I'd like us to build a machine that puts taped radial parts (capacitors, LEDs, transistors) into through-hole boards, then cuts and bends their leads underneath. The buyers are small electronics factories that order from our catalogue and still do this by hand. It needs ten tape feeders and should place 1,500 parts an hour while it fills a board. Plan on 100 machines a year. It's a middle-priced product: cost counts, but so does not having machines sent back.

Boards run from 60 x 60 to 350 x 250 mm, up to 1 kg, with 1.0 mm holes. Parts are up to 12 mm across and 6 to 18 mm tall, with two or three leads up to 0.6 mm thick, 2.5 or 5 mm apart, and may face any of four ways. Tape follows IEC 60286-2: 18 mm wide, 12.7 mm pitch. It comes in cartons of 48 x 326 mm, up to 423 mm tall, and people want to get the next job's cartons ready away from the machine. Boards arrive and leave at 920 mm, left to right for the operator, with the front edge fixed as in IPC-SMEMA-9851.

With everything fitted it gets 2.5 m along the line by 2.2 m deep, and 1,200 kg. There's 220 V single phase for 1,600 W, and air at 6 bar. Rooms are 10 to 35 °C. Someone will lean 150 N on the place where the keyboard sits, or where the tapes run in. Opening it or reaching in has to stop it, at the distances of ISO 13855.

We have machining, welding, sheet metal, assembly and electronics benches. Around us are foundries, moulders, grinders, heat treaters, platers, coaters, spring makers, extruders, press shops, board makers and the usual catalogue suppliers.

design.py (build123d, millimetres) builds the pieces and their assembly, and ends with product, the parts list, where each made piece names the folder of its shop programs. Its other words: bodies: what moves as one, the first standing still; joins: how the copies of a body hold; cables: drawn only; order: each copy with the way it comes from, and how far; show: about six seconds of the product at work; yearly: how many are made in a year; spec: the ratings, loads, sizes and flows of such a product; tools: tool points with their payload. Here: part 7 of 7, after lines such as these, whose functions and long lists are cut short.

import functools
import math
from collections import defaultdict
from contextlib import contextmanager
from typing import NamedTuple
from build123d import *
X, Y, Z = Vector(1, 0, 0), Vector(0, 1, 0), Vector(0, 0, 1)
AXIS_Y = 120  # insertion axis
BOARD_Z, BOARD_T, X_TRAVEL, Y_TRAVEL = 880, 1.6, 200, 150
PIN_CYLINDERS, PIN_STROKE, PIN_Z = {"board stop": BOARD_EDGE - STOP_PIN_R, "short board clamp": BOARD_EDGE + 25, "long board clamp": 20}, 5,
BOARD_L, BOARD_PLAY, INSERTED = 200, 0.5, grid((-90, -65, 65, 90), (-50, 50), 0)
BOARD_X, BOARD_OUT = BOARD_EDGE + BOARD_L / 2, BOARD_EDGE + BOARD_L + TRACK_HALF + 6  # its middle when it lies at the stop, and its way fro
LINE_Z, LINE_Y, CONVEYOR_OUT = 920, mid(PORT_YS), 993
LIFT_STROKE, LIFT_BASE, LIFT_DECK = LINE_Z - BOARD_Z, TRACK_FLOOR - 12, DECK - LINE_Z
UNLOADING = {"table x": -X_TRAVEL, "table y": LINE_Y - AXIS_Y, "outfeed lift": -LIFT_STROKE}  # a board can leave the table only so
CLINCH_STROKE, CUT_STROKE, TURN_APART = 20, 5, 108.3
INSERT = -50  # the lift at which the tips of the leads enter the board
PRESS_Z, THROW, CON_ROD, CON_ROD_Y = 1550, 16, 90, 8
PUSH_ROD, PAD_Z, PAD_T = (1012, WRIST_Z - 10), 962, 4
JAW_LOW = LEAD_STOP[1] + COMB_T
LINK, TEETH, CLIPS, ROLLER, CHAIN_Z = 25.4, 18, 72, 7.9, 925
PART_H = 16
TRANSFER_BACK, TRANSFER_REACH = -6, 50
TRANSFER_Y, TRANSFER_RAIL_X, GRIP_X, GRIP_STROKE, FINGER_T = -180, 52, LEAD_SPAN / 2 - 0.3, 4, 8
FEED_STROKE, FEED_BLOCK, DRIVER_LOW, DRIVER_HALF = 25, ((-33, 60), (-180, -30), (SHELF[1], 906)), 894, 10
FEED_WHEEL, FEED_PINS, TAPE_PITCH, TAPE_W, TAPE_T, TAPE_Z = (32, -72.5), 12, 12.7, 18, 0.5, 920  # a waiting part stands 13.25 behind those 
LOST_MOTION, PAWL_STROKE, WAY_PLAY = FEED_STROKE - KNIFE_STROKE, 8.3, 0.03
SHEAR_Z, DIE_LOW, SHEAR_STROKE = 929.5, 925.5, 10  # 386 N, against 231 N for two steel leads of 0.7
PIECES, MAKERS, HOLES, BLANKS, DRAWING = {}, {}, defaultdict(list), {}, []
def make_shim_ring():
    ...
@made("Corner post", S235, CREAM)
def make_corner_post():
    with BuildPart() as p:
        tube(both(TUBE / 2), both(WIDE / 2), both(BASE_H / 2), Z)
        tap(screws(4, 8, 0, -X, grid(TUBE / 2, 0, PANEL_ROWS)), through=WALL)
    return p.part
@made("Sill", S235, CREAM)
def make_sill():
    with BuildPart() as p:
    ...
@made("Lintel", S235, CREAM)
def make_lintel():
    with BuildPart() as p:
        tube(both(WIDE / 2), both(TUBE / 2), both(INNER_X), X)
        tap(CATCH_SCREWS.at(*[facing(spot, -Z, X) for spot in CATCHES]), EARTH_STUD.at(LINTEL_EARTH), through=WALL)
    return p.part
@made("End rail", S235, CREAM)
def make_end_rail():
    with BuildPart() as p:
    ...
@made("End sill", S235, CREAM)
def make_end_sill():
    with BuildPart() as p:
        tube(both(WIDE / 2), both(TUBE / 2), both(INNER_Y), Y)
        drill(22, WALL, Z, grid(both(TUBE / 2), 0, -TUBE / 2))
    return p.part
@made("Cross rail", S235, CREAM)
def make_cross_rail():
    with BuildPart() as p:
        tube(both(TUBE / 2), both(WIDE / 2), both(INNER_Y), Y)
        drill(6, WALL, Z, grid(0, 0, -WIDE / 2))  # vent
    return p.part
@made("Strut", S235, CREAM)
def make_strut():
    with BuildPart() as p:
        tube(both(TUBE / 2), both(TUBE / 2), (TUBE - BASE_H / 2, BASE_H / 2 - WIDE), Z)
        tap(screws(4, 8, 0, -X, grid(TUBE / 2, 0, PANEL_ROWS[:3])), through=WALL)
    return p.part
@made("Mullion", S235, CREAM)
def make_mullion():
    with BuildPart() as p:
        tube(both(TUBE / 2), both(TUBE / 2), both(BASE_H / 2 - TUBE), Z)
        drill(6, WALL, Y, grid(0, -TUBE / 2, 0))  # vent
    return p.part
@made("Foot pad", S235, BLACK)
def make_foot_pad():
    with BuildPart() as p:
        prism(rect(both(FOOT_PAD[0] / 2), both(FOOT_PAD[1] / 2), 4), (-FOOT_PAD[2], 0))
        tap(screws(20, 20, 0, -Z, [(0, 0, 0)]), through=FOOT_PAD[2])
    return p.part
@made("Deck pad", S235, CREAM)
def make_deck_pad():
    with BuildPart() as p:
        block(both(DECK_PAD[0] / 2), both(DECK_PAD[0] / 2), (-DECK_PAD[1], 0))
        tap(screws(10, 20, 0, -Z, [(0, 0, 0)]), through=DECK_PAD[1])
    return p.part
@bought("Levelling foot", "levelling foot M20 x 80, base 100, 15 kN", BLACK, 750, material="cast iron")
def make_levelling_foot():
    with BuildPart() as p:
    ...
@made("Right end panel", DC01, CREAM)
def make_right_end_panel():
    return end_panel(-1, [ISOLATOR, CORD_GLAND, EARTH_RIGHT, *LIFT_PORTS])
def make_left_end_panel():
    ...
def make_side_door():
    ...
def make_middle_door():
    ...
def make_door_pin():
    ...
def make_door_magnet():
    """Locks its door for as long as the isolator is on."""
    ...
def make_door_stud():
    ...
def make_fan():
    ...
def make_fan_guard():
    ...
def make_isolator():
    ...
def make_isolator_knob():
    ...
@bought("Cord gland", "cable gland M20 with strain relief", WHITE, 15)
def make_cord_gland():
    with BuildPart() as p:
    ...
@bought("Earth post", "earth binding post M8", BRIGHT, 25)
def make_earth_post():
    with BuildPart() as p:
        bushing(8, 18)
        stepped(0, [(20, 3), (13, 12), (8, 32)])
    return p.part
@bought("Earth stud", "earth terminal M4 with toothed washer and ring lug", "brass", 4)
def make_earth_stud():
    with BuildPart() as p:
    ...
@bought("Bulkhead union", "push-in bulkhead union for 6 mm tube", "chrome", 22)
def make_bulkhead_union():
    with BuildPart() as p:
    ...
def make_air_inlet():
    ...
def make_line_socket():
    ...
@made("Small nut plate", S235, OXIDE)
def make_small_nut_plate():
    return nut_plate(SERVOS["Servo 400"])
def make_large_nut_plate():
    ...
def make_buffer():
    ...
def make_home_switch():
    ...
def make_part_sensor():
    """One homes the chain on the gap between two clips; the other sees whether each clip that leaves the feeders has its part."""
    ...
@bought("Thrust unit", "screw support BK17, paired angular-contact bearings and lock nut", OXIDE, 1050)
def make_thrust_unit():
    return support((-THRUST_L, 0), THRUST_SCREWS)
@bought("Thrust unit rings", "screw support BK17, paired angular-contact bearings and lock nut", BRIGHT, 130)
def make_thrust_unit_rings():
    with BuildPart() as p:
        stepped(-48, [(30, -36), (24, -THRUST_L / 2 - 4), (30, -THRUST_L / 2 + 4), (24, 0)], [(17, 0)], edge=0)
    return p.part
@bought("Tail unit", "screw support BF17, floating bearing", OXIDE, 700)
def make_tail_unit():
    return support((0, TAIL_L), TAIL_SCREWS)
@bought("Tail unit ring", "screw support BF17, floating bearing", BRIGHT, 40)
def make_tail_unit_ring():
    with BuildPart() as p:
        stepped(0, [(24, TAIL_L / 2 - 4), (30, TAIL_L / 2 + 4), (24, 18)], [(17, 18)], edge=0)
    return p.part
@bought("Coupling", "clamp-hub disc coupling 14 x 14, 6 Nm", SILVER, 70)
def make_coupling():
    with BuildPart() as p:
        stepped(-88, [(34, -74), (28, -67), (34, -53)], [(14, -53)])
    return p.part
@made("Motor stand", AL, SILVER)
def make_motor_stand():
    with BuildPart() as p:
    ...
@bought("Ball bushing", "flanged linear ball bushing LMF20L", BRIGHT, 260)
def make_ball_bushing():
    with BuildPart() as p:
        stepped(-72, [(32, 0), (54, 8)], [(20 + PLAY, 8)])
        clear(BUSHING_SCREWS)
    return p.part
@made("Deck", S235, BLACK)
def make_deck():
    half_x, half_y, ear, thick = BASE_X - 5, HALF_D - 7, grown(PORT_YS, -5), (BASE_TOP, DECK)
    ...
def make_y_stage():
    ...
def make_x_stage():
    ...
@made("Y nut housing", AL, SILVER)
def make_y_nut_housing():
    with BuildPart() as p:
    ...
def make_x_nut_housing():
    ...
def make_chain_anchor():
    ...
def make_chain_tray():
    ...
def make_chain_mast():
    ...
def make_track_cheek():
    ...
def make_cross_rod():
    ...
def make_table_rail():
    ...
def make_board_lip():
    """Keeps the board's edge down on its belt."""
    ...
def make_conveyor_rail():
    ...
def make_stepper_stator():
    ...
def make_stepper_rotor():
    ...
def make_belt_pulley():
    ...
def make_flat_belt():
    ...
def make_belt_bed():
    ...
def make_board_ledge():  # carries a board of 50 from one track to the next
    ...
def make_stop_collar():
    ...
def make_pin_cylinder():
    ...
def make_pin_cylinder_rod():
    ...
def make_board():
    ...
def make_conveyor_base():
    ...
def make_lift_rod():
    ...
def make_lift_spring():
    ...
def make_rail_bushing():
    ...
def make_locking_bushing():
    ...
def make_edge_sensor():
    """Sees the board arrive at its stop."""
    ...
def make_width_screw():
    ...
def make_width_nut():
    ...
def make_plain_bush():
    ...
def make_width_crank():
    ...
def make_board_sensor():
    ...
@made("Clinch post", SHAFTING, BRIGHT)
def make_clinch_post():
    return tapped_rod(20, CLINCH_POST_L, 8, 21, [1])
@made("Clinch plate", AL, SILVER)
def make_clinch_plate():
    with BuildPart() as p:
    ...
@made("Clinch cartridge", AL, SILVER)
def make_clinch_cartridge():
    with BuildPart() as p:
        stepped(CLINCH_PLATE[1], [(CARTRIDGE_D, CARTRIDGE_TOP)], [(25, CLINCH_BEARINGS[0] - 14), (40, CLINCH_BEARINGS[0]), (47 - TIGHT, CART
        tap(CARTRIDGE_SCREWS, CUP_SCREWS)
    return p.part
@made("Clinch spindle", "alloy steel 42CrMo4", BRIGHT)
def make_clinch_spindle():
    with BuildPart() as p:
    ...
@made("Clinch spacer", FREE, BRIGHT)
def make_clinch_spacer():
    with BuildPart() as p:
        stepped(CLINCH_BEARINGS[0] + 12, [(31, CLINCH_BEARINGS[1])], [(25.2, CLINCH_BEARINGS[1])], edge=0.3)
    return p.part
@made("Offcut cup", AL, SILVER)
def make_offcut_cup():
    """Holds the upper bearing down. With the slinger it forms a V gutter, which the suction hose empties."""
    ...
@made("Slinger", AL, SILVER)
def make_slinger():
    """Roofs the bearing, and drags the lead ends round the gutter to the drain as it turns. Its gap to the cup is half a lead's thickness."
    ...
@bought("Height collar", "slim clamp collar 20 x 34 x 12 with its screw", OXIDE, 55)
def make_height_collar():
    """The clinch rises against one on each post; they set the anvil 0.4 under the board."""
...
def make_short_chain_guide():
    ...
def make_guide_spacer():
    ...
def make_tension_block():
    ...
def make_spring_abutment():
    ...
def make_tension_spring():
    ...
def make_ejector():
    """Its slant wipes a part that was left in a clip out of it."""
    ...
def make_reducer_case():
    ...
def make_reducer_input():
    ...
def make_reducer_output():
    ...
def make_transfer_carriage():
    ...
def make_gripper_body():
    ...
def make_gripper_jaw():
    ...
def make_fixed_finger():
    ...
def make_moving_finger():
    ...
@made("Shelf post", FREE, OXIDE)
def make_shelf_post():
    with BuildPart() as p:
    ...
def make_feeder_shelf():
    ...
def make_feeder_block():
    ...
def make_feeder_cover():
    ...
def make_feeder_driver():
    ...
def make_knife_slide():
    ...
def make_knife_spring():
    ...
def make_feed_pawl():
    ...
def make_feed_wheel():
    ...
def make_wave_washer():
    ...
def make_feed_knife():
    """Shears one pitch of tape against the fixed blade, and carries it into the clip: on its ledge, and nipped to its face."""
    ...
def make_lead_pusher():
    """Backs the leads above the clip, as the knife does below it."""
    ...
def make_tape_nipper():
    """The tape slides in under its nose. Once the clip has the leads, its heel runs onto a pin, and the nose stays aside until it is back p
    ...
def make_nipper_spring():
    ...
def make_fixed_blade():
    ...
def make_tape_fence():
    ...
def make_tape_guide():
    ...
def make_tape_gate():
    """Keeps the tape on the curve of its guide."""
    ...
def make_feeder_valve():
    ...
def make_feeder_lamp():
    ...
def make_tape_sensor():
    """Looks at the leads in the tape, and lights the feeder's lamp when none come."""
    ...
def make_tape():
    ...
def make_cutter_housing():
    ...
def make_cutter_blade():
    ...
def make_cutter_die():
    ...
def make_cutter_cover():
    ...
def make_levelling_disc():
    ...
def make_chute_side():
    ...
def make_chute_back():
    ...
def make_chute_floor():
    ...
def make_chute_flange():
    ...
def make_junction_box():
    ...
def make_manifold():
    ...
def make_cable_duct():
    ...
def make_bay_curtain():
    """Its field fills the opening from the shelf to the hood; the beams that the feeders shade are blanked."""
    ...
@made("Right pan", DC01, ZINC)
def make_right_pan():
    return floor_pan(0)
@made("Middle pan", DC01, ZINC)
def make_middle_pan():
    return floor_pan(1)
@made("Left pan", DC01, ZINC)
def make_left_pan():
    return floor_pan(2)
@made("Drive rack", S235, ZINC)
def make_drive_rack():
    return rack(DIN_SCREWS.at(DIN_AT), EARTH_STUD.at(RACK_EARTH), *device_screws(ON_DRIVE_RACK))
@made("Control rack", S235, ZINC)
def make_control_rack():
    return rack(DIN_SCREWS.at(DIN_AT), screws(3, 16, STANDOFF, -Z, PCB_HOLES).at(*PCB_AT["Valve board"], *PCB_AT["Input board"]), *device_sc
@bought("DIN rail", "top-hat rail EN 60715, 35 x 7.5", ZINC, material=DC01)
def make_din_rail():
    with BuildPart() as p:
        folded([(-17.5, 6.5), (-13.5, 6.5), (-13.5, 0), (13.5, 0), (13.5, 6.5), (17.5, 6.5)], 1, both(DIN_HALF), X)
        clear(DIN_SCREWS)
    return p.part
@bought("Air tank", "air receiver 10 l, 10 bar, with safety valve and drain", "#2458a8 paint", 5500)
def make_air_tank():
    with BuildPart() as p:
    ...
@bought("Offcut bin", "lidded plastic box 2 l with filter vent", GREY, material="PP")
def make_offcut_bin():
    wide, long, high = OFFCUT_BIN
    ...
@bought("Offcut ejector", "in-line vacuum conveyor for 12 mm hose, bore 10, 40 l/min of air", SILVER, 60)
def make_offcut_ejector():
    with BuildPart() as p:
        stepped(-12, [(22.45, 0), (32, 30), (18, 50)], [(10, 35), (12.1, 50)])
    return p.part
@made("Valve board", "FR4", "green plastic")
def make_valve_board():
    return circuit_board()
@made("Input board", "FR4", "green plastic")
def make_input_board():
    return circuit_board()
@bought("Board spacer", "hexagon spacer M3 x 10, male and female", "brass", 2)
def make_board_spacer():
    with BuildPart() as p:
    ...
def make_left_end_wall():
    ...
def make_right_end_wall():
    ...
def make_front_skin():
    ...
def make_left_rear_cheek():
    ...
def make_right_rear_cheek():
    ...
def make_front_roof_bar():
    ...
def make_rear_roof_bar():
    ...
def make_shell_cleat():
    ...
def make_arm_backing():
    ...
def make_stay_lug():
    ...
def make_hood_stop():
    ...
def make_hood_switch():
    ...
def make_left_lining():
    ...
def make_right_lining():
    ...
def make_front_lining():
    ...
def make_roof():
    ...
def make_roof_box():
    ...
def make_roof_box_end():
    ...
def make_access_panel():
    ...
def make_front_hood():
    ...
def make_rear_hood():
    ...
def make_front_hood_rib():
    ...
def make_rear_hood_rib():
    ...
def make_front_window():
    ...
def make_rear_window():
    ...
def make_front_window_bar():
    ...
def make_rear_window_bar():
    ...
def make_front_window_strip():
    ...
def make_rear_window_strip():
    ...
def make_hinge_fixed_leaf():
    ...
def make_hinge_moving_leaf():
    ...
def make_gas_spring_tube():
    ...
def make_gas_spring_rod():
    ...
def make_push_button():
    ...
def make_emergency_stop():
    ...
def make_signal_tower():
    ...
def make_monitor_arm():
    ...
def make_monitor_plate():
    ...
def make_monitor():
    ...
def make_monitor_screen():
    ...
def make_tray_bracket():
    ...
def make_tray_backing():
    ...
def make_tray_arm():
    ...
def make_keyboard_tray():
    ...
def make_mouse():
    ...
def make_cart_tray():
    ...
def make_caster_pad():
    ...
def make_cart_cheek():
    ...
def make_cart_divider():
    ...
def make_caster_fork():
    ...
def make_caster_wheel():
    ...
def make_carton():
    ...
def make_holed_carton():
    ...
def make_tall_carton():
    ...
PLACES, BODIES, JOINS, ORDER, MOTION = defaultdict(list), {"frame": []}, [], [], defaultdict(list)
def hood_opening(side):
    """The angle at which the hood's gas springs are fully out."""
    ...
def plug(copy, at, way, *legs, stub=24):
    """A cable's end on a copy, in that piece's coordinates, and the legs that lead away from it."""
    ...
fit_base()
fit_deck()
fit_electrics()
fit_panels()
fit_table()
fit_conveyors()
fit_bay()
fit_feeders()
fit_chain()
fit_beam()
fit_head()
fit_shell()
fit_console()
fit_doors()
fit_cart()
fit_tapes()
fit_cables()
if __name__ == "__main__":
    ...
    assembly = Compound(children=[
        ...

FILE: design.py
        *[place * make_isolator() for place in PLACES["Isolator"]],  # Isolator
        *[place * make_isolator_knob() for place in PLACES["Isolator knob"]],  # Isolator knob
        *[place * MAKERS["Panel nut M22"]() for place in PLACES["Panel nut M22"]],  # Panel nut M22
        *[place * make_fan() for place in PLACES["Fan"]],  # Fan
        *[place * make_fan_guard() for place in PLACES["Fan guard"]],  # Fan guard
        *[place * MAKERS["Button screw M4x12"]() for place in PLACES["Button screw M4x12"]],  # Button screw M4x12
        *[place * make_left_end_panel() for place in PLACES["Left end panel"]],  # Left end panel
        *[place * make_line_socket() for place in PLACES["Line socket"]],  # Line socket
        *[place * make_air_inlet() for place in PLACES["Air inlet"]],  # Air inlet
        *[place * MAKERS["Panel nut M16"]() for place in PLACES["Panel nut M16"]],  # Panel nut M16
        *[place * MAKERS["Guide rail 706"]() for place in PLACES["Guide rail 706"]],  # Guide rail 706
        *[place * MAKERS["Guide block 706"]() for place in PLACES["Guide block 706"]],  # Guide block 706
        *[place * make_buffer() for place in PLACES["Buffer"]],  # Buffer
        *[place * make_home_switch() for place in PLACES["Home switch"]],  # Home switch
        *[place * MAKERS["Cap screw M3x25"]() for place in PLACES["Cap screw M3x25"]],  # Cap screw M3x25
        *[place * make_chain_anchor() for place in PLACES["Chain anchor"]],  # Chain anchor
        *[place * MAKERS["Cap screw M4x30"]() for place in PLACES["Cap screw M4x30"]],  # Cap screw M4x30
        *[place * make_y_stage() for place in PLACES["Y stage"]],  # Y stage
        *[place * make_chain_tray() for place in PLACES["Chain tray"]],  # Chain tray
        *[place * MAKERS["Cap screw M5x25"]() for place in PLACES["Cap screw M5x25"]],  # Cap screw M5x25
        *[place * MAKERS["Cap screw M6x30"]() for place in PLACES["Cap screw M6x30"]],  # Cap screw M6x30
        *[place * MAKERS["Guide rail 826"]() for place in PLACES["Guide rail 826"]],  # Guide rail 826
        *[place * MAKERS["Guide block 826"]() for place in PLACES["Guide block 826"]],  # Guide block 826
        *[place * MAKERS["Ball screw 490"]() for place in PLACES["Ball screw 490"]],  # Ball screw 490
        *[place * MAKERS["Ball nut 490"]() for place in PLACES["Ball nut 490"]],  # Ball nut 490
        *[place * make_x_nut_housing() for place in PLACES["X nut housing"]],  # X nut housing
        *[place * make_table_rail() for place in PLACES["Table rail"]],  # Table rail
        *[place * make_locking_bushing() for place in PLACES["Locking bushing"]],  # Locking bushing
        *[place * make_stepper_stator() for place in PLACES["Stepper stator"]],  # Stepper stator
        *[place * make_stepper_rotor() for place in PLACES["Stepper rotor"]],  # Stepper rotor
        *[place * MAKERS["Button screw M3x14"]() for place in PLACES["Button screw M3x14"]],  # Button screw M3x14
        *[place * make_belt_pulley() for place in PLACES["Belt pulley"]],  # Belt pulley
        *[place * MAKERS["Set screw M3x5"]() for place in PLACES["Set screw M3x5"]],  # Set screw M3x5
        *[place * make_shim_ring() for place in PLACES["Shim ring"]],  # Shim ring
        *[place * MAKERS["Bearing F625 outer ring"]() for place in PLACES["Bearing F625 outer ring"]],  # Bearing F625 outer ring
        *[place * MAKERS["Bearing F625 inner ring"]() for place in PLACES["Bearing F625 inner ring"]],  # Bearing F625 inner ring
        *[place * make_belt_bed() for place in PLACES["Belt bed"]],  # Belt bed
        *[place * MAKERS["Button screw M3x12"]() for place in PLACES["Button screw M3x12"]],  # Button screw M3x12
        *[place * make_board_ledge() for place in PLACES["Board ledge"]],  # Board ledge
        *[place * make_flat_belt() for place in PLACES["Flat belt"]],  # Flat belt
        *[place * make_board_lip() for place in PLACES["Board lip"]],  # Board lip
        *[place * MAKERS["Button screw M3x10"]() for place in PLACES["Button screw M3x10"]],  # Button screw M3x10
        *[place * make_pin_cylinder() for place in PLACES["Pin cylinder"]],  # Pin cylinder
        *[place * make_pin_cylinder_rod() for place in PLACES["Pin cylinder rod"]],  # Pin cylinder rod
        *[place * make_rail_bushing() for place in PLACES["Rail bushing"]],  # Rail bushing
        *[place * make_edge_sensor() for place in PLACES["Edge sensor"]],  # Edge sensor
        *[place * make_stop_collar() for place in PLACES["Stop collar"]],  # Stop collar
        *[place * make_cross_rod() for place in PLACES["Cross rod"]],  # Cross rod
        *[place * make_track_cheek() for place in PLACES["Track cheek"]],  # Track cheek
        *[place * MAKERS["Button screw M6x20"]() for place in PLACES["Button screw M6x20"]],  # Button screw M6x20
        *[place * make_x_stage() for place in PLACES["X stage"]],  # X stage
        *[place * make_chain_mast() for place in PLACES["Chain mast"]],  # Chain mast
        *[place * make_board() for place in PLACES["Board"]],  # Board
        *[place * MAKERS["Cylinder 40x50"]() for place in PLACES["Cylinder 40x50"]],  # Cylinder 40x50
        *[place * MAKERS["Cylinder 40x50 rod"]() for place in PLACES["Cylinder 40x50 rod"]],  # Cylinder 40x50 rod
        *[place * MAKERS["Cap screw M6x25"]() for place in PLACES["Cap screw M6x25"]],  # Cap screw M6x25
        *[place * MAKERS["Nut M10"]() for place in PLACES["Nut M10"]],  # Nut M10
        *[place * MAKERS["Hex screw M10x90"]() for place in PLACES["Hex screw M10x90"]],  # Hex screw M10x90
        *[place * make_lift_spring() for place in PLACES["Lift spring"]],  # Lift spring
        *[place * make_width_screw() for place in PLACES["Width screw"]],  # Width screw
        *[place * make_conveyor_rail() for place in PLACES["Conveyor rail"]],  # Conveyor rail
        *[place * make_width_nut() for place in PLACES["Width nut"]],  # Width nut
        *[place * make_board_sensor() for place in PLACES["Board sensor"]],  # Board sensor
        *[place * make_plain_bush() for place in PLACES["Plain bush"]],  # Plain bush
        *[place * make_width_crank() for place in PLACES["Width crank"]],  # Width crank
        *[place * make_conveyor_base() for place in PLACES["Conveyor base"]],  # Conveyor base
        *[place * make_lift_rod() for place in PLACES["Lift rod"]],  # Lift rod
        *[place * MAKERS["Cap screw M8x25"]() for place in PLACES["Cap screw M8x25"]],  # Cap screw M8x25
        *[place * make_manifold() for place in PLACES["Manifold"]],  # Manifold
        *[place * MAKERS["Air fitting M8"]() for place in PLACES["Air fitting M8"]],  # Air fitting M8
        *[place * MAKERS["Air fitting M10"]() for place in PLACES["Air fitting M10"]],  # Air fitting M10
        *[place * MAKERS["Set screw M10x10"]() for place in PLACES["Set screw M10x10"]],  # Set screw M10x10
        *[place * MAKERS["Cap screw M5x40"]() for place in PLACES["Cap screw M5x40"]],  # Cap screw M5x40
        *[place * make_cable_duct() for place in PLACES["Cable duct"]],  # Cable duct
        *[place * MAKERS["Button screw M4x10"]() for place in PLACES["Button screw M4x10"]],  # Button screw M4x10
        *[place * make_feeder_shelf() for place in PLACES["Feeder shelf"]],  # Feeder shelf
        *[place * make_chute_flange() for place in PLACES["Chute flange"]],  # Chute flange
        *[place * make_chute_side() for place in PLACES["Chute side"]],  # Chute side
        *[place * make_chute_back() for place in PLACES["Chute back"]],  # Chute back
        *[place * make_chute_floor() for place in PLACES["Chute floor"]],  # Chute floor
        *[place * make_junction_box() for place in PLACES["Junction box"]],  # Junction box
        *[place * make_bay_curtain() for place in PLACES["Bay curtain"]],  # Bay curtain
        *[place * make_levelling_disc() for place in PLACES["Levelling disc"]],  # Levelling disc
        *[place * MAKERS["Cap screw M4x25"]() for place in PLACES["Cap screw M4x25"]],  # Cap screw M4x25
        *[place * MAKERS["Cap screw M6x40"]() for place in PLACES["Cap screw M6x40"]],  # Cap screw M6x40
        *[place * MAKERS["Dowel 6x16"]() for place in PLACES["Dowel 6x16"]],  # Dowel 6x16
        *[place * make_cutter_housing() for place in PLACES["Cutter housing"]],  # Cutter housing
        *[place * make_cutter_blade() for place in PLACES["Cutter blade"]],  # Cutter blade
        *[place * MAKERS["Cylinder 32x10"]() for place in PLACES["Cylinder 32x10"]],  # Cylinder 32x10
        *[place * MAKERS["Cylinder 32x10 rod"]() for place in PLACES["Cylinder 32x10 rod"]],  # Cylinder 32x10 rod
        *[place * MAKERS["Cap screw M4x55"]() for place in PLACES["Cap screw M4x55"]],  # Cap screw M4x55
        *[place * make_cutter_die() for place in PLACES["Cutter die"]],  # Cutter die
        *[place * make_cutter_cover() for place in PLACES["Cutter cover"]],  # Cutter cover
        *[place * MAKERS["Cap screw M6x65"]() for place in PLACES["Cap screw M6x65"]],  # Cap screw M6x65
        *[place * make_feeder_block() for place in PLACES["Feeder block"]],  # Feeder block
        *[place * make_feeder_driver() for place in PLACES["Feeder driver"]],  # Feeder driver
        *[place * make_feed_pawl() for place in PLACES["Feed pawl"]],  # Feed pawl
        *[place * MAKERS["Button screw M3x5"]() for place in PLACES["Button screw M3x5"]],  # Button screw M3x5
        *[place * MAKERS["Cylinder 25x25"]() for place in PLACES["Cylinder 25x25"]],  # Cylinder 25x25
        *[place * MAKERS["Cylinder 25x25 rod"]() for place in PLACES["Cylinder 25x25 rod"]],  # Cylinder 25x25 rod
        *[place * make_knife_slide() for place in PLACES["Knife slide"]],  # Knife slide
        *[place * make_feed_knife() for place in PLACES["Feed knife"]],  # Feed knife
        *[place * make_lead_pusher() for place in PLACES["Lead pusher"]],  # Lead pusher
        *[place * make_nipper_spring() for place in PLACES["Nipper spring"]],  # Nipper spring
        *[place * make_tape_nipper() for place in PLACES["Tape nipper"]],  # Tape nipper
        *[place * MAKERS["Shoulder screw 4x5"]() for place in PLACES["Shoulder screw 4x5"]],  # Shoulder screw 4x5
        *[place * make_knife_spring() for place in PLACES["Knife spring"]],  # Knife spring
        *[place * MAKERS["Dowel 4x32"]() for place in PLACES["Dowel 4x32"]],  # Dowel 4x32
        *[place * make_feed_wheel() for place in PLACES["Feed wheel"]],  # Feed wheel
        *[place * make_wave_washer() for place in PLACES["Wave washer"]],  # Wave washer
        *[place * MAKERS["Shoulder screw 8x35"]() for place in PLACES["Shoulder screw 8x35"]],  # Shoulder screw 8x35
        *[place * make_fixed_blade() for place in PLACES["Fixed blade"]],  # Fixed blade
        *[place * make_tape_fence() for place in PLACES["Tape fence"]],  # Tape fence
        *[place * make_tape_guide() for place in PLACES["Tape guide"]],  # Tape guide
        *[place * make_feeder_valve() for place in PLACES["Feeder valve"]],  # Feeder valve
        *[place * make_tape_gate() for place in PLACES["Tape gate"]],  # Tape gate
        *[place * MAKERS["Cap screw M3x35"]() for place in PLACES["Cap screw M3x35"]],  # Cap screw M3x35
        *[place * MAKERS["Washer screw M6x40"]() for place in PLACES["Washer screw M6x40"]],  # Washer screw M6x40
        *[place * MAKERS["Button screw M4x16"]() for place in PLACES["Button screw M4x16"]],  # Button screw M4x16
        *[place * make_feeder_cover() for place in PLACES["Feeder cover"]],  # Feeder cover
        *[place * make_feeder_lamp() for place in PLACES["Feeder lamp"]],  # Feeder lamp
        *[place * make_tape_sensor() for place in PLACES["Tape sensor"]],  # Tape sensor
        *[place * make_chain_plate() for place in PLACES["Chain plate"]],  # Chain plate
        *[place * make_hanger() for place in PLACES["Hanger"]],  # Hanger
        *[place * make_part_sensor() for place in PLACES["Part sensor"]],  # Part sensor
        *[place * make_reducer_case() for place in PLACES["Reducer case"]],  # Reducer case
        *[place * make_reducer_input() for place in PLACES["Reducer input"]],  # Reducer input
        *[place * make_reducer_output() for place in PLACES["Reducer output"]],  # Reducer output
        *[place * MAKERS["Servo 750 stator"]() for place in PLACES["Servo 750 stator"]],  # Servo 750 stator
        *[place * MAKERS["Servo 750 rotor"]() for place in PLACES["Servo 750 rotor"]],  # Servo 750 rotor
        *[place * make_drive_hub() for place in PLACES["Drive hub"]],  # Drive hub
        *[place * make_sprocket() for place in PLACES["Sprocket"]],  # Sprocket
        *[place * MAKERS["Cap screw M4x16"]() for place in PLACES["Cap screw M4x16"]],  # Cap screw M4x16
        *[place * MAKERS["Set screw M6x12"]() for place in PLACES["Set screw M6x12"]],  # Set screw M6x12
        *[place * make_spring_abutment() for place in PLACES["Spring abutment"]],  # Spring abutment
        *[place * make_tension_spring() for place in PLACES["Tension spring"]],  # Tension spring
        *[place * make_tension_block() for place in PLACES["Tension block"]],  # Tension block
        *[place * make_idler_hub() for place in PLACES["Idler hub"]],  # Idler hub
        *[place * MAKERS["Bearing 6003 outer ring"]() for place in PLACES["Bearing 6003 outer ring"]],  # Bearing 6003 outer ring
        *[place * MAKERS["Bearing 6003 inner ring"]() for place in PLACES["Bearing 6003 inner ring"]],  # Bearing 6003 inner ring
        *[place * make_idler_axle() for place in PLACES["Idler axle"]],  # Idler axle
        *[place * make_idler_spacer() for place in PLACES["Idler spacer"]],  # Idler spacer
        *[place * MAKERS["Cap screw M10x50"]() for place in PLACES["Cap screw M10x50"]],  # Cap screw M10x50
        *[place * make_guide_spacer() for place in PLACES["Guide spacer"]],  # Guide spacer
        *[place * make_long_chain_guide() for place in PLACES["Long chain guide"]],  # Long chain guide
        *[place * make_short_chain_guide() for place in PLACES["Short chain guide"]],  # Short chain guide
        *[place * make_chain() for place in PLACES["Chain"]],  # Chain
        *[place * make_clip() for place in PLACES["Clip"]],  # Clip
        *[place * make_capacitor() for place in PLACES["Capacitor"]],  # Capacitor
        *[place * make_ejector() for place in PLACES["Ejector"]],  # Ejector
        *[place * MAKERS["Guide rail 140"]() for place in PLACES["Guide rail 140"]],  # Guide rail 140
        *[place * MAKERS["Guide block 140"]() for place in PLACES["Guide block 140"]],  # Guide block 140
        *[place * MAKERS["Ball screw 135"]() for place in PLACES["Ball screw 135"]],  # Ball screw 135
        *[place * MAKERS["Ball nut 135"]() for place in PLACES["Ball nut 135"]],  # Ball nut 135
        *[place * make_transfer_carriage() for place in PLACES["Transfer carriage"]],  # Transfer carriage
        *[place * make_gripper_body() for place in PLACES["Gripper body"]],  # Gripper body
        *[place * make_gripper_jaw() for place in PLACES["Gripper jaw"]],  # Gripper jaw
        *[place * make_fixed_finger() for place in PLACES["Fixed finger"]],  # Fixed finger
        *[place * make_moving_finger() for place in PLACES["Moving finger"]],  # Moving finger
        *[place * make_beam() for place in PLACES["Beam"]],  # Beam
        *[place * make_column() for place in PLACES["Column"]],  # Column
        *[place * make_column_foot() for place in PLACES["Column foot"]],  # Column foot
        *[place * make_head_gusset() for place in PLACES["Head gusset"]],  # Head gusset
        *[place * make_head_pad() for place in PLACES["Head pad"]],  # Head pad
        *[place * make_hanger_lug() for place in PLACES["Hanger lug"]],  # Hanger lug
        *[place * MAKERS["Dowel 8x24"]() for place in PLACES["Dowel 8x24"]],  # Dowel 8x24
        *[place * make_diamond_pin() for place in PLACES["Diamond pin"]],  # Diamond pin
        *[place * MAKERS["Cap screw M10x25"]() for place in PLACES["Cap screw M10x25"]],  # Cap screw M10x25
        *[place * make_work_lamp() for place in PLACES["Work lamp"]],  # Work lamp
        *[place * make_head_plate() for place in PLACES["Head plate"]],  # Head plate
        *[place * make_turn_shelf() for place in PLACES["Turn shelf"]],  # Turn shelf
        *[place * make_quill_nut_flange() for place in PLACES["Quill nut flange"]],  # Quill nut flange
        *[place * make_spline_nut() for place in PLACES["Spline nut"]],  # Spline nut
        *[place * MAKERS["Braked servo 400 stator"]() for place in PLACES["Braked servo 400 stator"]],  # Braked servo 400 stator
        *[place * MAKERS["Braked servo 400 rotor"]() for place in PLACES["Braked servo 400 rotor"]],  # Braked servo 400 rotor
        *[place * MAKERS["Pulley 48T 22"]() for place in PLACES["Pulley 48T 22"]],  # Pulley 48T 22
        *[place * make_lift_shelf() for place in PLACES["Lift shelf"]],  # Lift shelf
        *[place * make_screw_nut() for place in PLACES["Screw nut"]],  # Screw nut
        *[place * MAKERS["Braked servo 1500 stator"]() for place in PLACES["Braked servo 1500 stator"]],  # Braked servo 1500 stator
        *[place * MAKERS["Braked servo 1500 rotor"]() for place in PLACES["Braked servo 1500 rotor"]],  # Braked servo 1500 rotor
        *[place * make_large_nut_plate() for place in PLACES["Large nut plate"]],  # Large nut plate
        *[place * MAKERS["Pulley 40T 19"]() for place in PLACES["Pulley 40T 19"]],  # Pulley 40T 19
        *[place * MAKERS["Pulley 40T 22"]() for place in PLACES["Pulley 40T 22"]],  # Pulley 40T 22
        *[place * MAKERS["Timing belt 550"]() for place in PLACES["Timing belt 550"]],  # Timing belt 550
        *[place * make_head_carriage() for place in PLACES["Head carriage"]],  # Head carriage
        *[place * make_quill_spacer() for place in PLACES["Quill spacer"]],  # Quill spacer
        *[place * make_quill_block() for place in PLACES["Quill block"]],  # Quill block
        *[place * make_quill_cap() for place in PLACES["Quill cap"]],  # Quill cap
        *[place * MAKERS["Cap screw M5x60"]() for place in PLACES["Cap screw M5x60"]],  # Cap screw M5x60
        *[place * make_quill() for place in PLACES["Quill"]],  # Quill
        *[place * MAKERS["Lock nut M17"]() for place in PLACES["Lock nut M17"]],  # Lock nut M17
        *[place * make_jaw_holder() for place in PLACES["Jaw holder"]],  # Jaw holder
        *[place * make_jaw_spring() for place in PLACES["Jaw spring"]],  # Jaw spring
        *[place * make_pusher() for place in PLACES["Pusher"]],  # Pusher
        *[place * make_plunger() for place in PLACES["Plunger"]],  # Plunger
        *[place * make_pusher_pad() for place in PLACES["Pusher pad"]],  # Pusher pad
        *[place * make_plunger_spring() for place in PLACES["Plunger spring"]],  # Plunger spring
        *[place * make_push_rod() for place in PLACES["Push rod"]],  # Push rod
        *[place * make_wrist_block() for place in PLACES["Wrist block"]],  # Wrist block
        *[place * make_eccentric() for place in PLACES["Eccentric"]],  # Eccentric
        *[place * make_connecting_rod() for place in PLACES["Connecting rod"]],  # Connecting rod
        *[place * MAKERS["Bearing 625 outer ring"]() for place in PLACES["Bearing 625 outer ring"]],  # Bearing 625 outer ring
        *[place * MAKERS["Bearing 625 inner ring"]() for place in PLACES["Bearing 625 inner ring"]],  # Bearing 625 inner ring
        *[place * make_lead_jaw() for place in PLACES["Lead jaw"]],  # Lead jaw
        *[place * make_lead_comb() for place in PLACES["Lead comb"]],  # Lead comb
        *[place * make_lead_stop() for place in PLACES["Lead stop"]],  # Lead stop
        *[place * MAKERS["Pan screw M2x8"]() for place in PLACES["Pan screw M2x8"]],  # Pan screw M2x8
        *[place * MAKERS["Set screw M4x10"]() for place in PLACES["Set screw M4x10"]],  # Set screw M4x10
        *[place * make_camera_arm() for place in PLACES["Camera arm"]],  # Camera arm
        *[place * make_camera() for place in PLACES["Camera"]],  # Camera
        *[place * make_ring_light() for place in PLACES["Ring light"]],  # Ring light
        *[place * make_front_skin() for place in PLACES["Front skin"]],  # Front skin
        *[place * make_left_end_wall() for place in PLACES["Left end wall"]],  # Left end wall
        *[place * make_right_end_wall() for place in PLACES["Right end wall"]],  # Right end wall
        *[place * make_left_rear_cheek() for place in PLACES["Left rear cheek"]],  # Left rear cheek
        *[place * make_right_rear_cheek() for place in PLACES["Right rear cheek"]],  # Right rear cheek
        *[place * make_front_roof_bar() for place in PLACES["Front roof bar"]],  # Front roof bar
        *[place * make_stay_lug() for place in PLACES["Stay lug"]],  # Stay lug
        *[place * make_hood_stop() for place in PLACES["Hood stop"]],  # Hood stop
        *[place * make_rear_roof_bar() for place in PLACES["Rear roof bar"]],  # Rear roof bar
        *[place * make_shell_cleat() for place in PLACES["Shell cleat"]],  # Shell cleat
        *[place * make_arm_backing() for place in PLACES["Arm backing"]],  # Arm backing
        *[place * MAKERS["Grommet 20"]() for place in PLACES["Grommet 20"]],  # Grommet 20
        *[place * make_tray_backing() for place in PLACES["Tray backing"]],  # Tray backing
        *[place * make_front_lining() for place in PLACES["Front lining"]],  # Front lining
        *[place * make_left_lining() for place in PLACES["Left lining"]],  # Left lining
        *[place * make_right_lining() for place in PLACES["Right lining"]],  # Right lining
        *[place * make_hood_switch() for place in PLACES["Hood switch"]],  # Hood switch
        *[place * MAKERS["Cap screw M3x16"]() for place in PLACES["Cap screw M3x16"]],  # Cap screw M3x16
        *[place * make_push_button() for place in PLACES["Push button"]],  # Push button
        *[place * make_emergency_stop() for place in PLACES["Emergency stop"]],  # Emergency stop
        *[place * make_signal_tower() for place in PLACES["Signal tower"]],  # Signal tower
        *[place * make_roof() for place in PLACES["Roof"]],  # Roof
        *[place * make_roof_box() for place in PLACES["Roof box"]],  # Roof box
        *[place * make_roof_box_end() for place in PLACES["Roof box end"]],  # Roof box end
        *[place * make_front_hood() for place in PLACES["Front hood"]],  # Front hood
        *[place * make_front_hood_rib() for place in PLACES["Front hood rib"]],  # Front hood rib
        *[place * make_front_window_bar() for place in PLACES["Front window bar"]],  # Front window bar
        *[place * make_front_window() for place in PLACES["Front window"]],  # Front window
        *[place * make_front_window_strip() for place in PLACES["Front window strip"]],  # Front window strip
        *[place * MAKERS["Pull 160 dish"]() for place in PLACES["Pull 160 dish"]],  # Pull 160 dish
        *[place * MAKERS["Pull 160 cap"]() for place in PLACES["Pull 160 cap"]],  # Pull 160 cap
        *[place * make_hinge_fixed_leaf() for place in PLACES["Hinge fixed leaf"]],  # Hinge fixed leaf
        *[place * make_hinge_moving_leaf() for place in PLACES["Hinge moving leaf"]],  # Hinge moving leaf
        *[place * make_gas_spring_tube() for place in PLACES["Gas spring tube"]],  # Gas spring tube
        *[place * make_gas_spring_rod() for place in PLACES["Gas spring rod"]],  # Gas spring rod
        *[place * MAKERS["Shoulder screw 8x16"]() for place in PLACES["Shoulder screw 8x16"]],  # Shoulder screw 8x16
        *[place * make_rear_hood() for place in PLACES["Rear hood"]],  # Rear hood
        *[place * make_rear_hood_rib() for place in PLACES["Rear hood rib"]],  # Rear hood rib
        *[place * make_rear_window_bar() for place in PLACES["Rear window bar"]],  # Rear window bar
        *[place * make_rear_window() for place in PLACES["Rear window"]],  # Rear window
        *[place * make_rear_window_strip() for place in PLACES["Rear window strip"]],  # Rear window strip
        *[place * MAKERS["Cap screw M8x16"]() for place in PLACES["Cap screw M8x16"]],  # Cap screw M8x16
        *[place * make_access_panel() for place in PLACES["Access panel"]],  # Access panel
        *[place * make_monitor_arm() for place in PLACES["Monitor arm"]],  # Monitor arm
        *[place * make_monitor() for place in PLACES["Monitor"]],  # Monitor
        *[place * make_monitor_screen() for place in PLACES["Monitor screen"]],  # Monitor screen
        *[place * make_monitor_plate() for place in PLACES["Monitor plate"]],  # Monitor plate
        *[place * make_tray_bracket() for place in PLACES["Tray bracket"]],  # Tray bracket
        *[place * MAKERS["Button screw M5x10"]() for place in PLACES["Button screw M5x10"]],  # Button screw M5x10
        *[place * make_keyboard_tray() for place in PLACES["Keyboard tray"]],  # Keyboard tray
        *[place * make_tray_arm() for place in PLACES["Tray arm"]],  # Tray arm
        *[place * make_mouse() for place in PLACES["Mouse"]],  # Mouse
        *[place * make_door_magnet() for place in PLACES["Door magnet"]],  # Door magnet
        *[place * make_side_door() for place in PLACES["Side door"]],  # Side door
        *[place * make_door_stud() for place in PLACES["Door stud"]],  # Door stud
        *[place * make_door_pin() for place in PLACES["Door pin"]],  # Door pin
        *[place * MAKERS["Pull 115 dish"]() for place in PLACES["Pull 115 dish"]],  # Pull 115 dish
        *[place * MAKERS["Pull 115 cap"]() for place in PLACES["Pull 115 cap"]],  # Pull 115 cap
        *[place * make_middle_door() for place in PLACES["Middle door"]],  # Middle door
        *[place * make_cart_tray() for place in PLACES["Cart tray"]],  # Cart tray
        *[place * make_cart_divider() for place in PLACES["Cart divider"]],  # Cart divider
        *[place * make_cart_cheek() for place in PLACES["Cart cheek"]],  # Cart cheek
        *[place * make_caster_pad() for place in PLACES["Caster pad"]],  # Caster pad
        *[place * make_caster_fork() for place in PLACES["Caster fork"]],  # Caster fork
        *[place * make_caster_wheel() for place in PLACES["Caster wheel"]],  # Caster wheel
        *[place * make_carton() for place in PLACES["Carton"]],  # Carton
        *[place * make_holed_carton() for place in PLACES["Holed carton"]],  # Holed carton
        *[place * make_tall_carton() for place in PLACES["Tall carton"]],  # Tall carton
        *[place * make_tape() for place in PLACES["Tape"]],  # Tape
        *[place * MAKERS["Blue parts"]() for place in PLACES["Blue parts"]],  # Blue parts
        *[place * MAKERS["Green parts"]() for place in PLACES["Green parts"]],  # Green parts
        *[place * MAKERS["Ochre parts"]() for place in PLACES["Ochre parts"]],  # Ochre parts
        *[place * MAKERS["Red parts"]() for place in PLACES["Red parts"]],  # Red parts
        *[place * MAKERS["Black parts"]() for place in PLACES["Black parts"]],  # Black parts
    ])

def insertion(count, feeder, x, y, angle):
    """One cycle: a feeder loads the chain while the head takes a part from it, inserts it and has it clinched. The part is left off."""
    name = f"feeder {feeder}"
    return [{"move": move, "seconds": seconds} for seconds, move in (
        (0.35, {"table x": x - BOARD_X, "table y": y, "chain": -count * 720 / TEETH}),
        (0.1, {"transfer": 0}),
        (0.1, {"grip": GRIP_STROKE}),
        (0.2, {"transfer": TRANSFER_REACH, name: FEED_STROKE, "tape cutter": SHEAR_STROKE}),
        (0.1, {"grip": 0, name: PAWL_STROKE}),
        (0.2, {"transfer": TRANSFER_BACK, name: 0, f"{name} wheel": 360 / FEED_PINS, "tape cutter": 0}),
        (0.3, {"head lift": INSERT, "head turn": angle, "clinch lift": CLINCH_STROKE, "clinch turn": angle}),
        (0.2, {"press": 180, "plunger": BOARD_Z + PART_H - (PAD_Z + INSERT - 2 * THROW)}),  # the pad stays on the seated part
        (0.1, {"clinch cut": CUT_STROKE}),
        (0.15, {"head lift": 0, "plunger": 0, "clinch lift": 0, "clinch cut": 0}),  # the jaw stays open until it is above the part
        (0.15, {"head turn": 0, "press": 0, "clinch turn": 0}))]


def belts(turns):
    return {f"{track} {rail} belt": -360 * count for track, count in turns.items() for rail in ("front", "rear")}


product = {
    "name": "Radial-lead component insertion machine, ten stations",
    "yearly": 100,

    "pieces": PIECES,
    "bodies": BODIES,
    "joins": JOINS,
    **{key: MOTION[key] for key in ("joints", "drives", "couples", "stops", "loops", "followers", "springs", "limbs")},
    # 220 V, 9 A: gland, isolator, D10 breaker, 2 kVA transformer. From there one rail runs through two contactors in series and the terminals to the
    #   eight servo drives, and one through the backup supply and the isolator's other two poles to the 24 V supply, so that nothing stays live when it is off.
    #   Earth wires reach base, deck, end panels, doors, drive rack, shell and hoods.
    # 24 V, 20 A, each branch on a fuse terminal of its own (4 A for computer, brakes and stepper drivers, 2 A for the rest).
    #   Steady: computer (and through it monitor and camera), safety relay, door locks, two fans, five input boards, valve board 1.
    #   Through both contactors: brake relays, three stepper drivers, valve boards 2 to 4.
    # Servo drives 1 to 7 (15 A peak) run table y, table x, clinch turn, chain, transfer, head turn and press; the large one (28 A) runs the head lift.
    #   Each has an orange power cable and a green encoder cable, and they share one bus. Those of head turn, press and head lift work their own brake relays.
    # Stepper drivers 1 to 3 (2 A) run the two belts of table, infeed and outfeed.
    # Input boards 1 to 3: four home switches, three board sensors, the switches of six cylinders, six buttons, both part sensors, the lead sensor,
    #   the pressure switch and the safety relay's report. 4 and 5: the ten tape sensors, which also light the feeders' lamps, through the junction box.
    # Valve boards (1.2 A each): 1 the tower and the two lights, 2 the valve island, 3 and 4 the feeders' valves through the junction box.
    # Both stop buttons, both hood switches, the six door locks and the bay curtain feed the safety relay. It takes the torque off all eight drives,
    #   drops both contactors, so that brakes fall and valves and belts go dead, and opens the dump valve. The front button next to the stop resets it.
    "cables": MOTION["cables"],
    "order": ORDER,
    "tools": [{"on": "Lead comb-1", "at": [0, AXIS_Y, JAW_LOW], "payload_kg": 0.01}, {"on": "X stage-1", "at": [0, AXIS_Y, BOARD_Z], "payload_kg": 1}],
    "spec": {"grams": 1005000, "volts": 220, "watts": 1600, "mates": [["Monitor plate-1", "VESA 100"]],
             "loads": [{"on": copy, "newtons": 150, "way": [0, 0, -1]} for copy in ("Keyboard tray-1", "Tape guide-1")],  # a hand that leans on them
             "flows": [{"of": "air", "bar": 6, "bore": 3, "in": list(plug("Air fitting M10-1", (0, 0, 12), Z)[1]), "out": list(plug("Air fitting M8-1", (0, 0, 12), Z)[1])}]},
    "show": [
        {"move": {"front hood": hood_opening(1), "rear hood": hood_opening(-1), "infeed lift": -LIFT_STROKE, "table x": X_TRAVEL, "table y": LINE_Y - AXIS_Y,
                  "transfer": TRANSFER_BACK, "board stop": PIN_STROKE}, "seconds": 0.9},
        {"move": belts({"infeed": 2, "table": 2}), "seconds": 0.3},
        {"move": {"short board clamp": BOARD_PLAY, "long board clamp": BOARD_PLAY, "infeed lift": 0}, "seconds": 0.2},
        *insertion(1, 3, 30, 0, 90),
        *insertion(2, 7, -30, -30, -180),
        {"move": {**UNLOADING, **dict.fromkeys(PIN_CYLINDERS, 0)}, "seconds": 0.6},
        {"move": {**belts({"table": 8, "outfeed": -6}), "board": BOARD_OUT}, "seconds": 0.9},
    ],
}
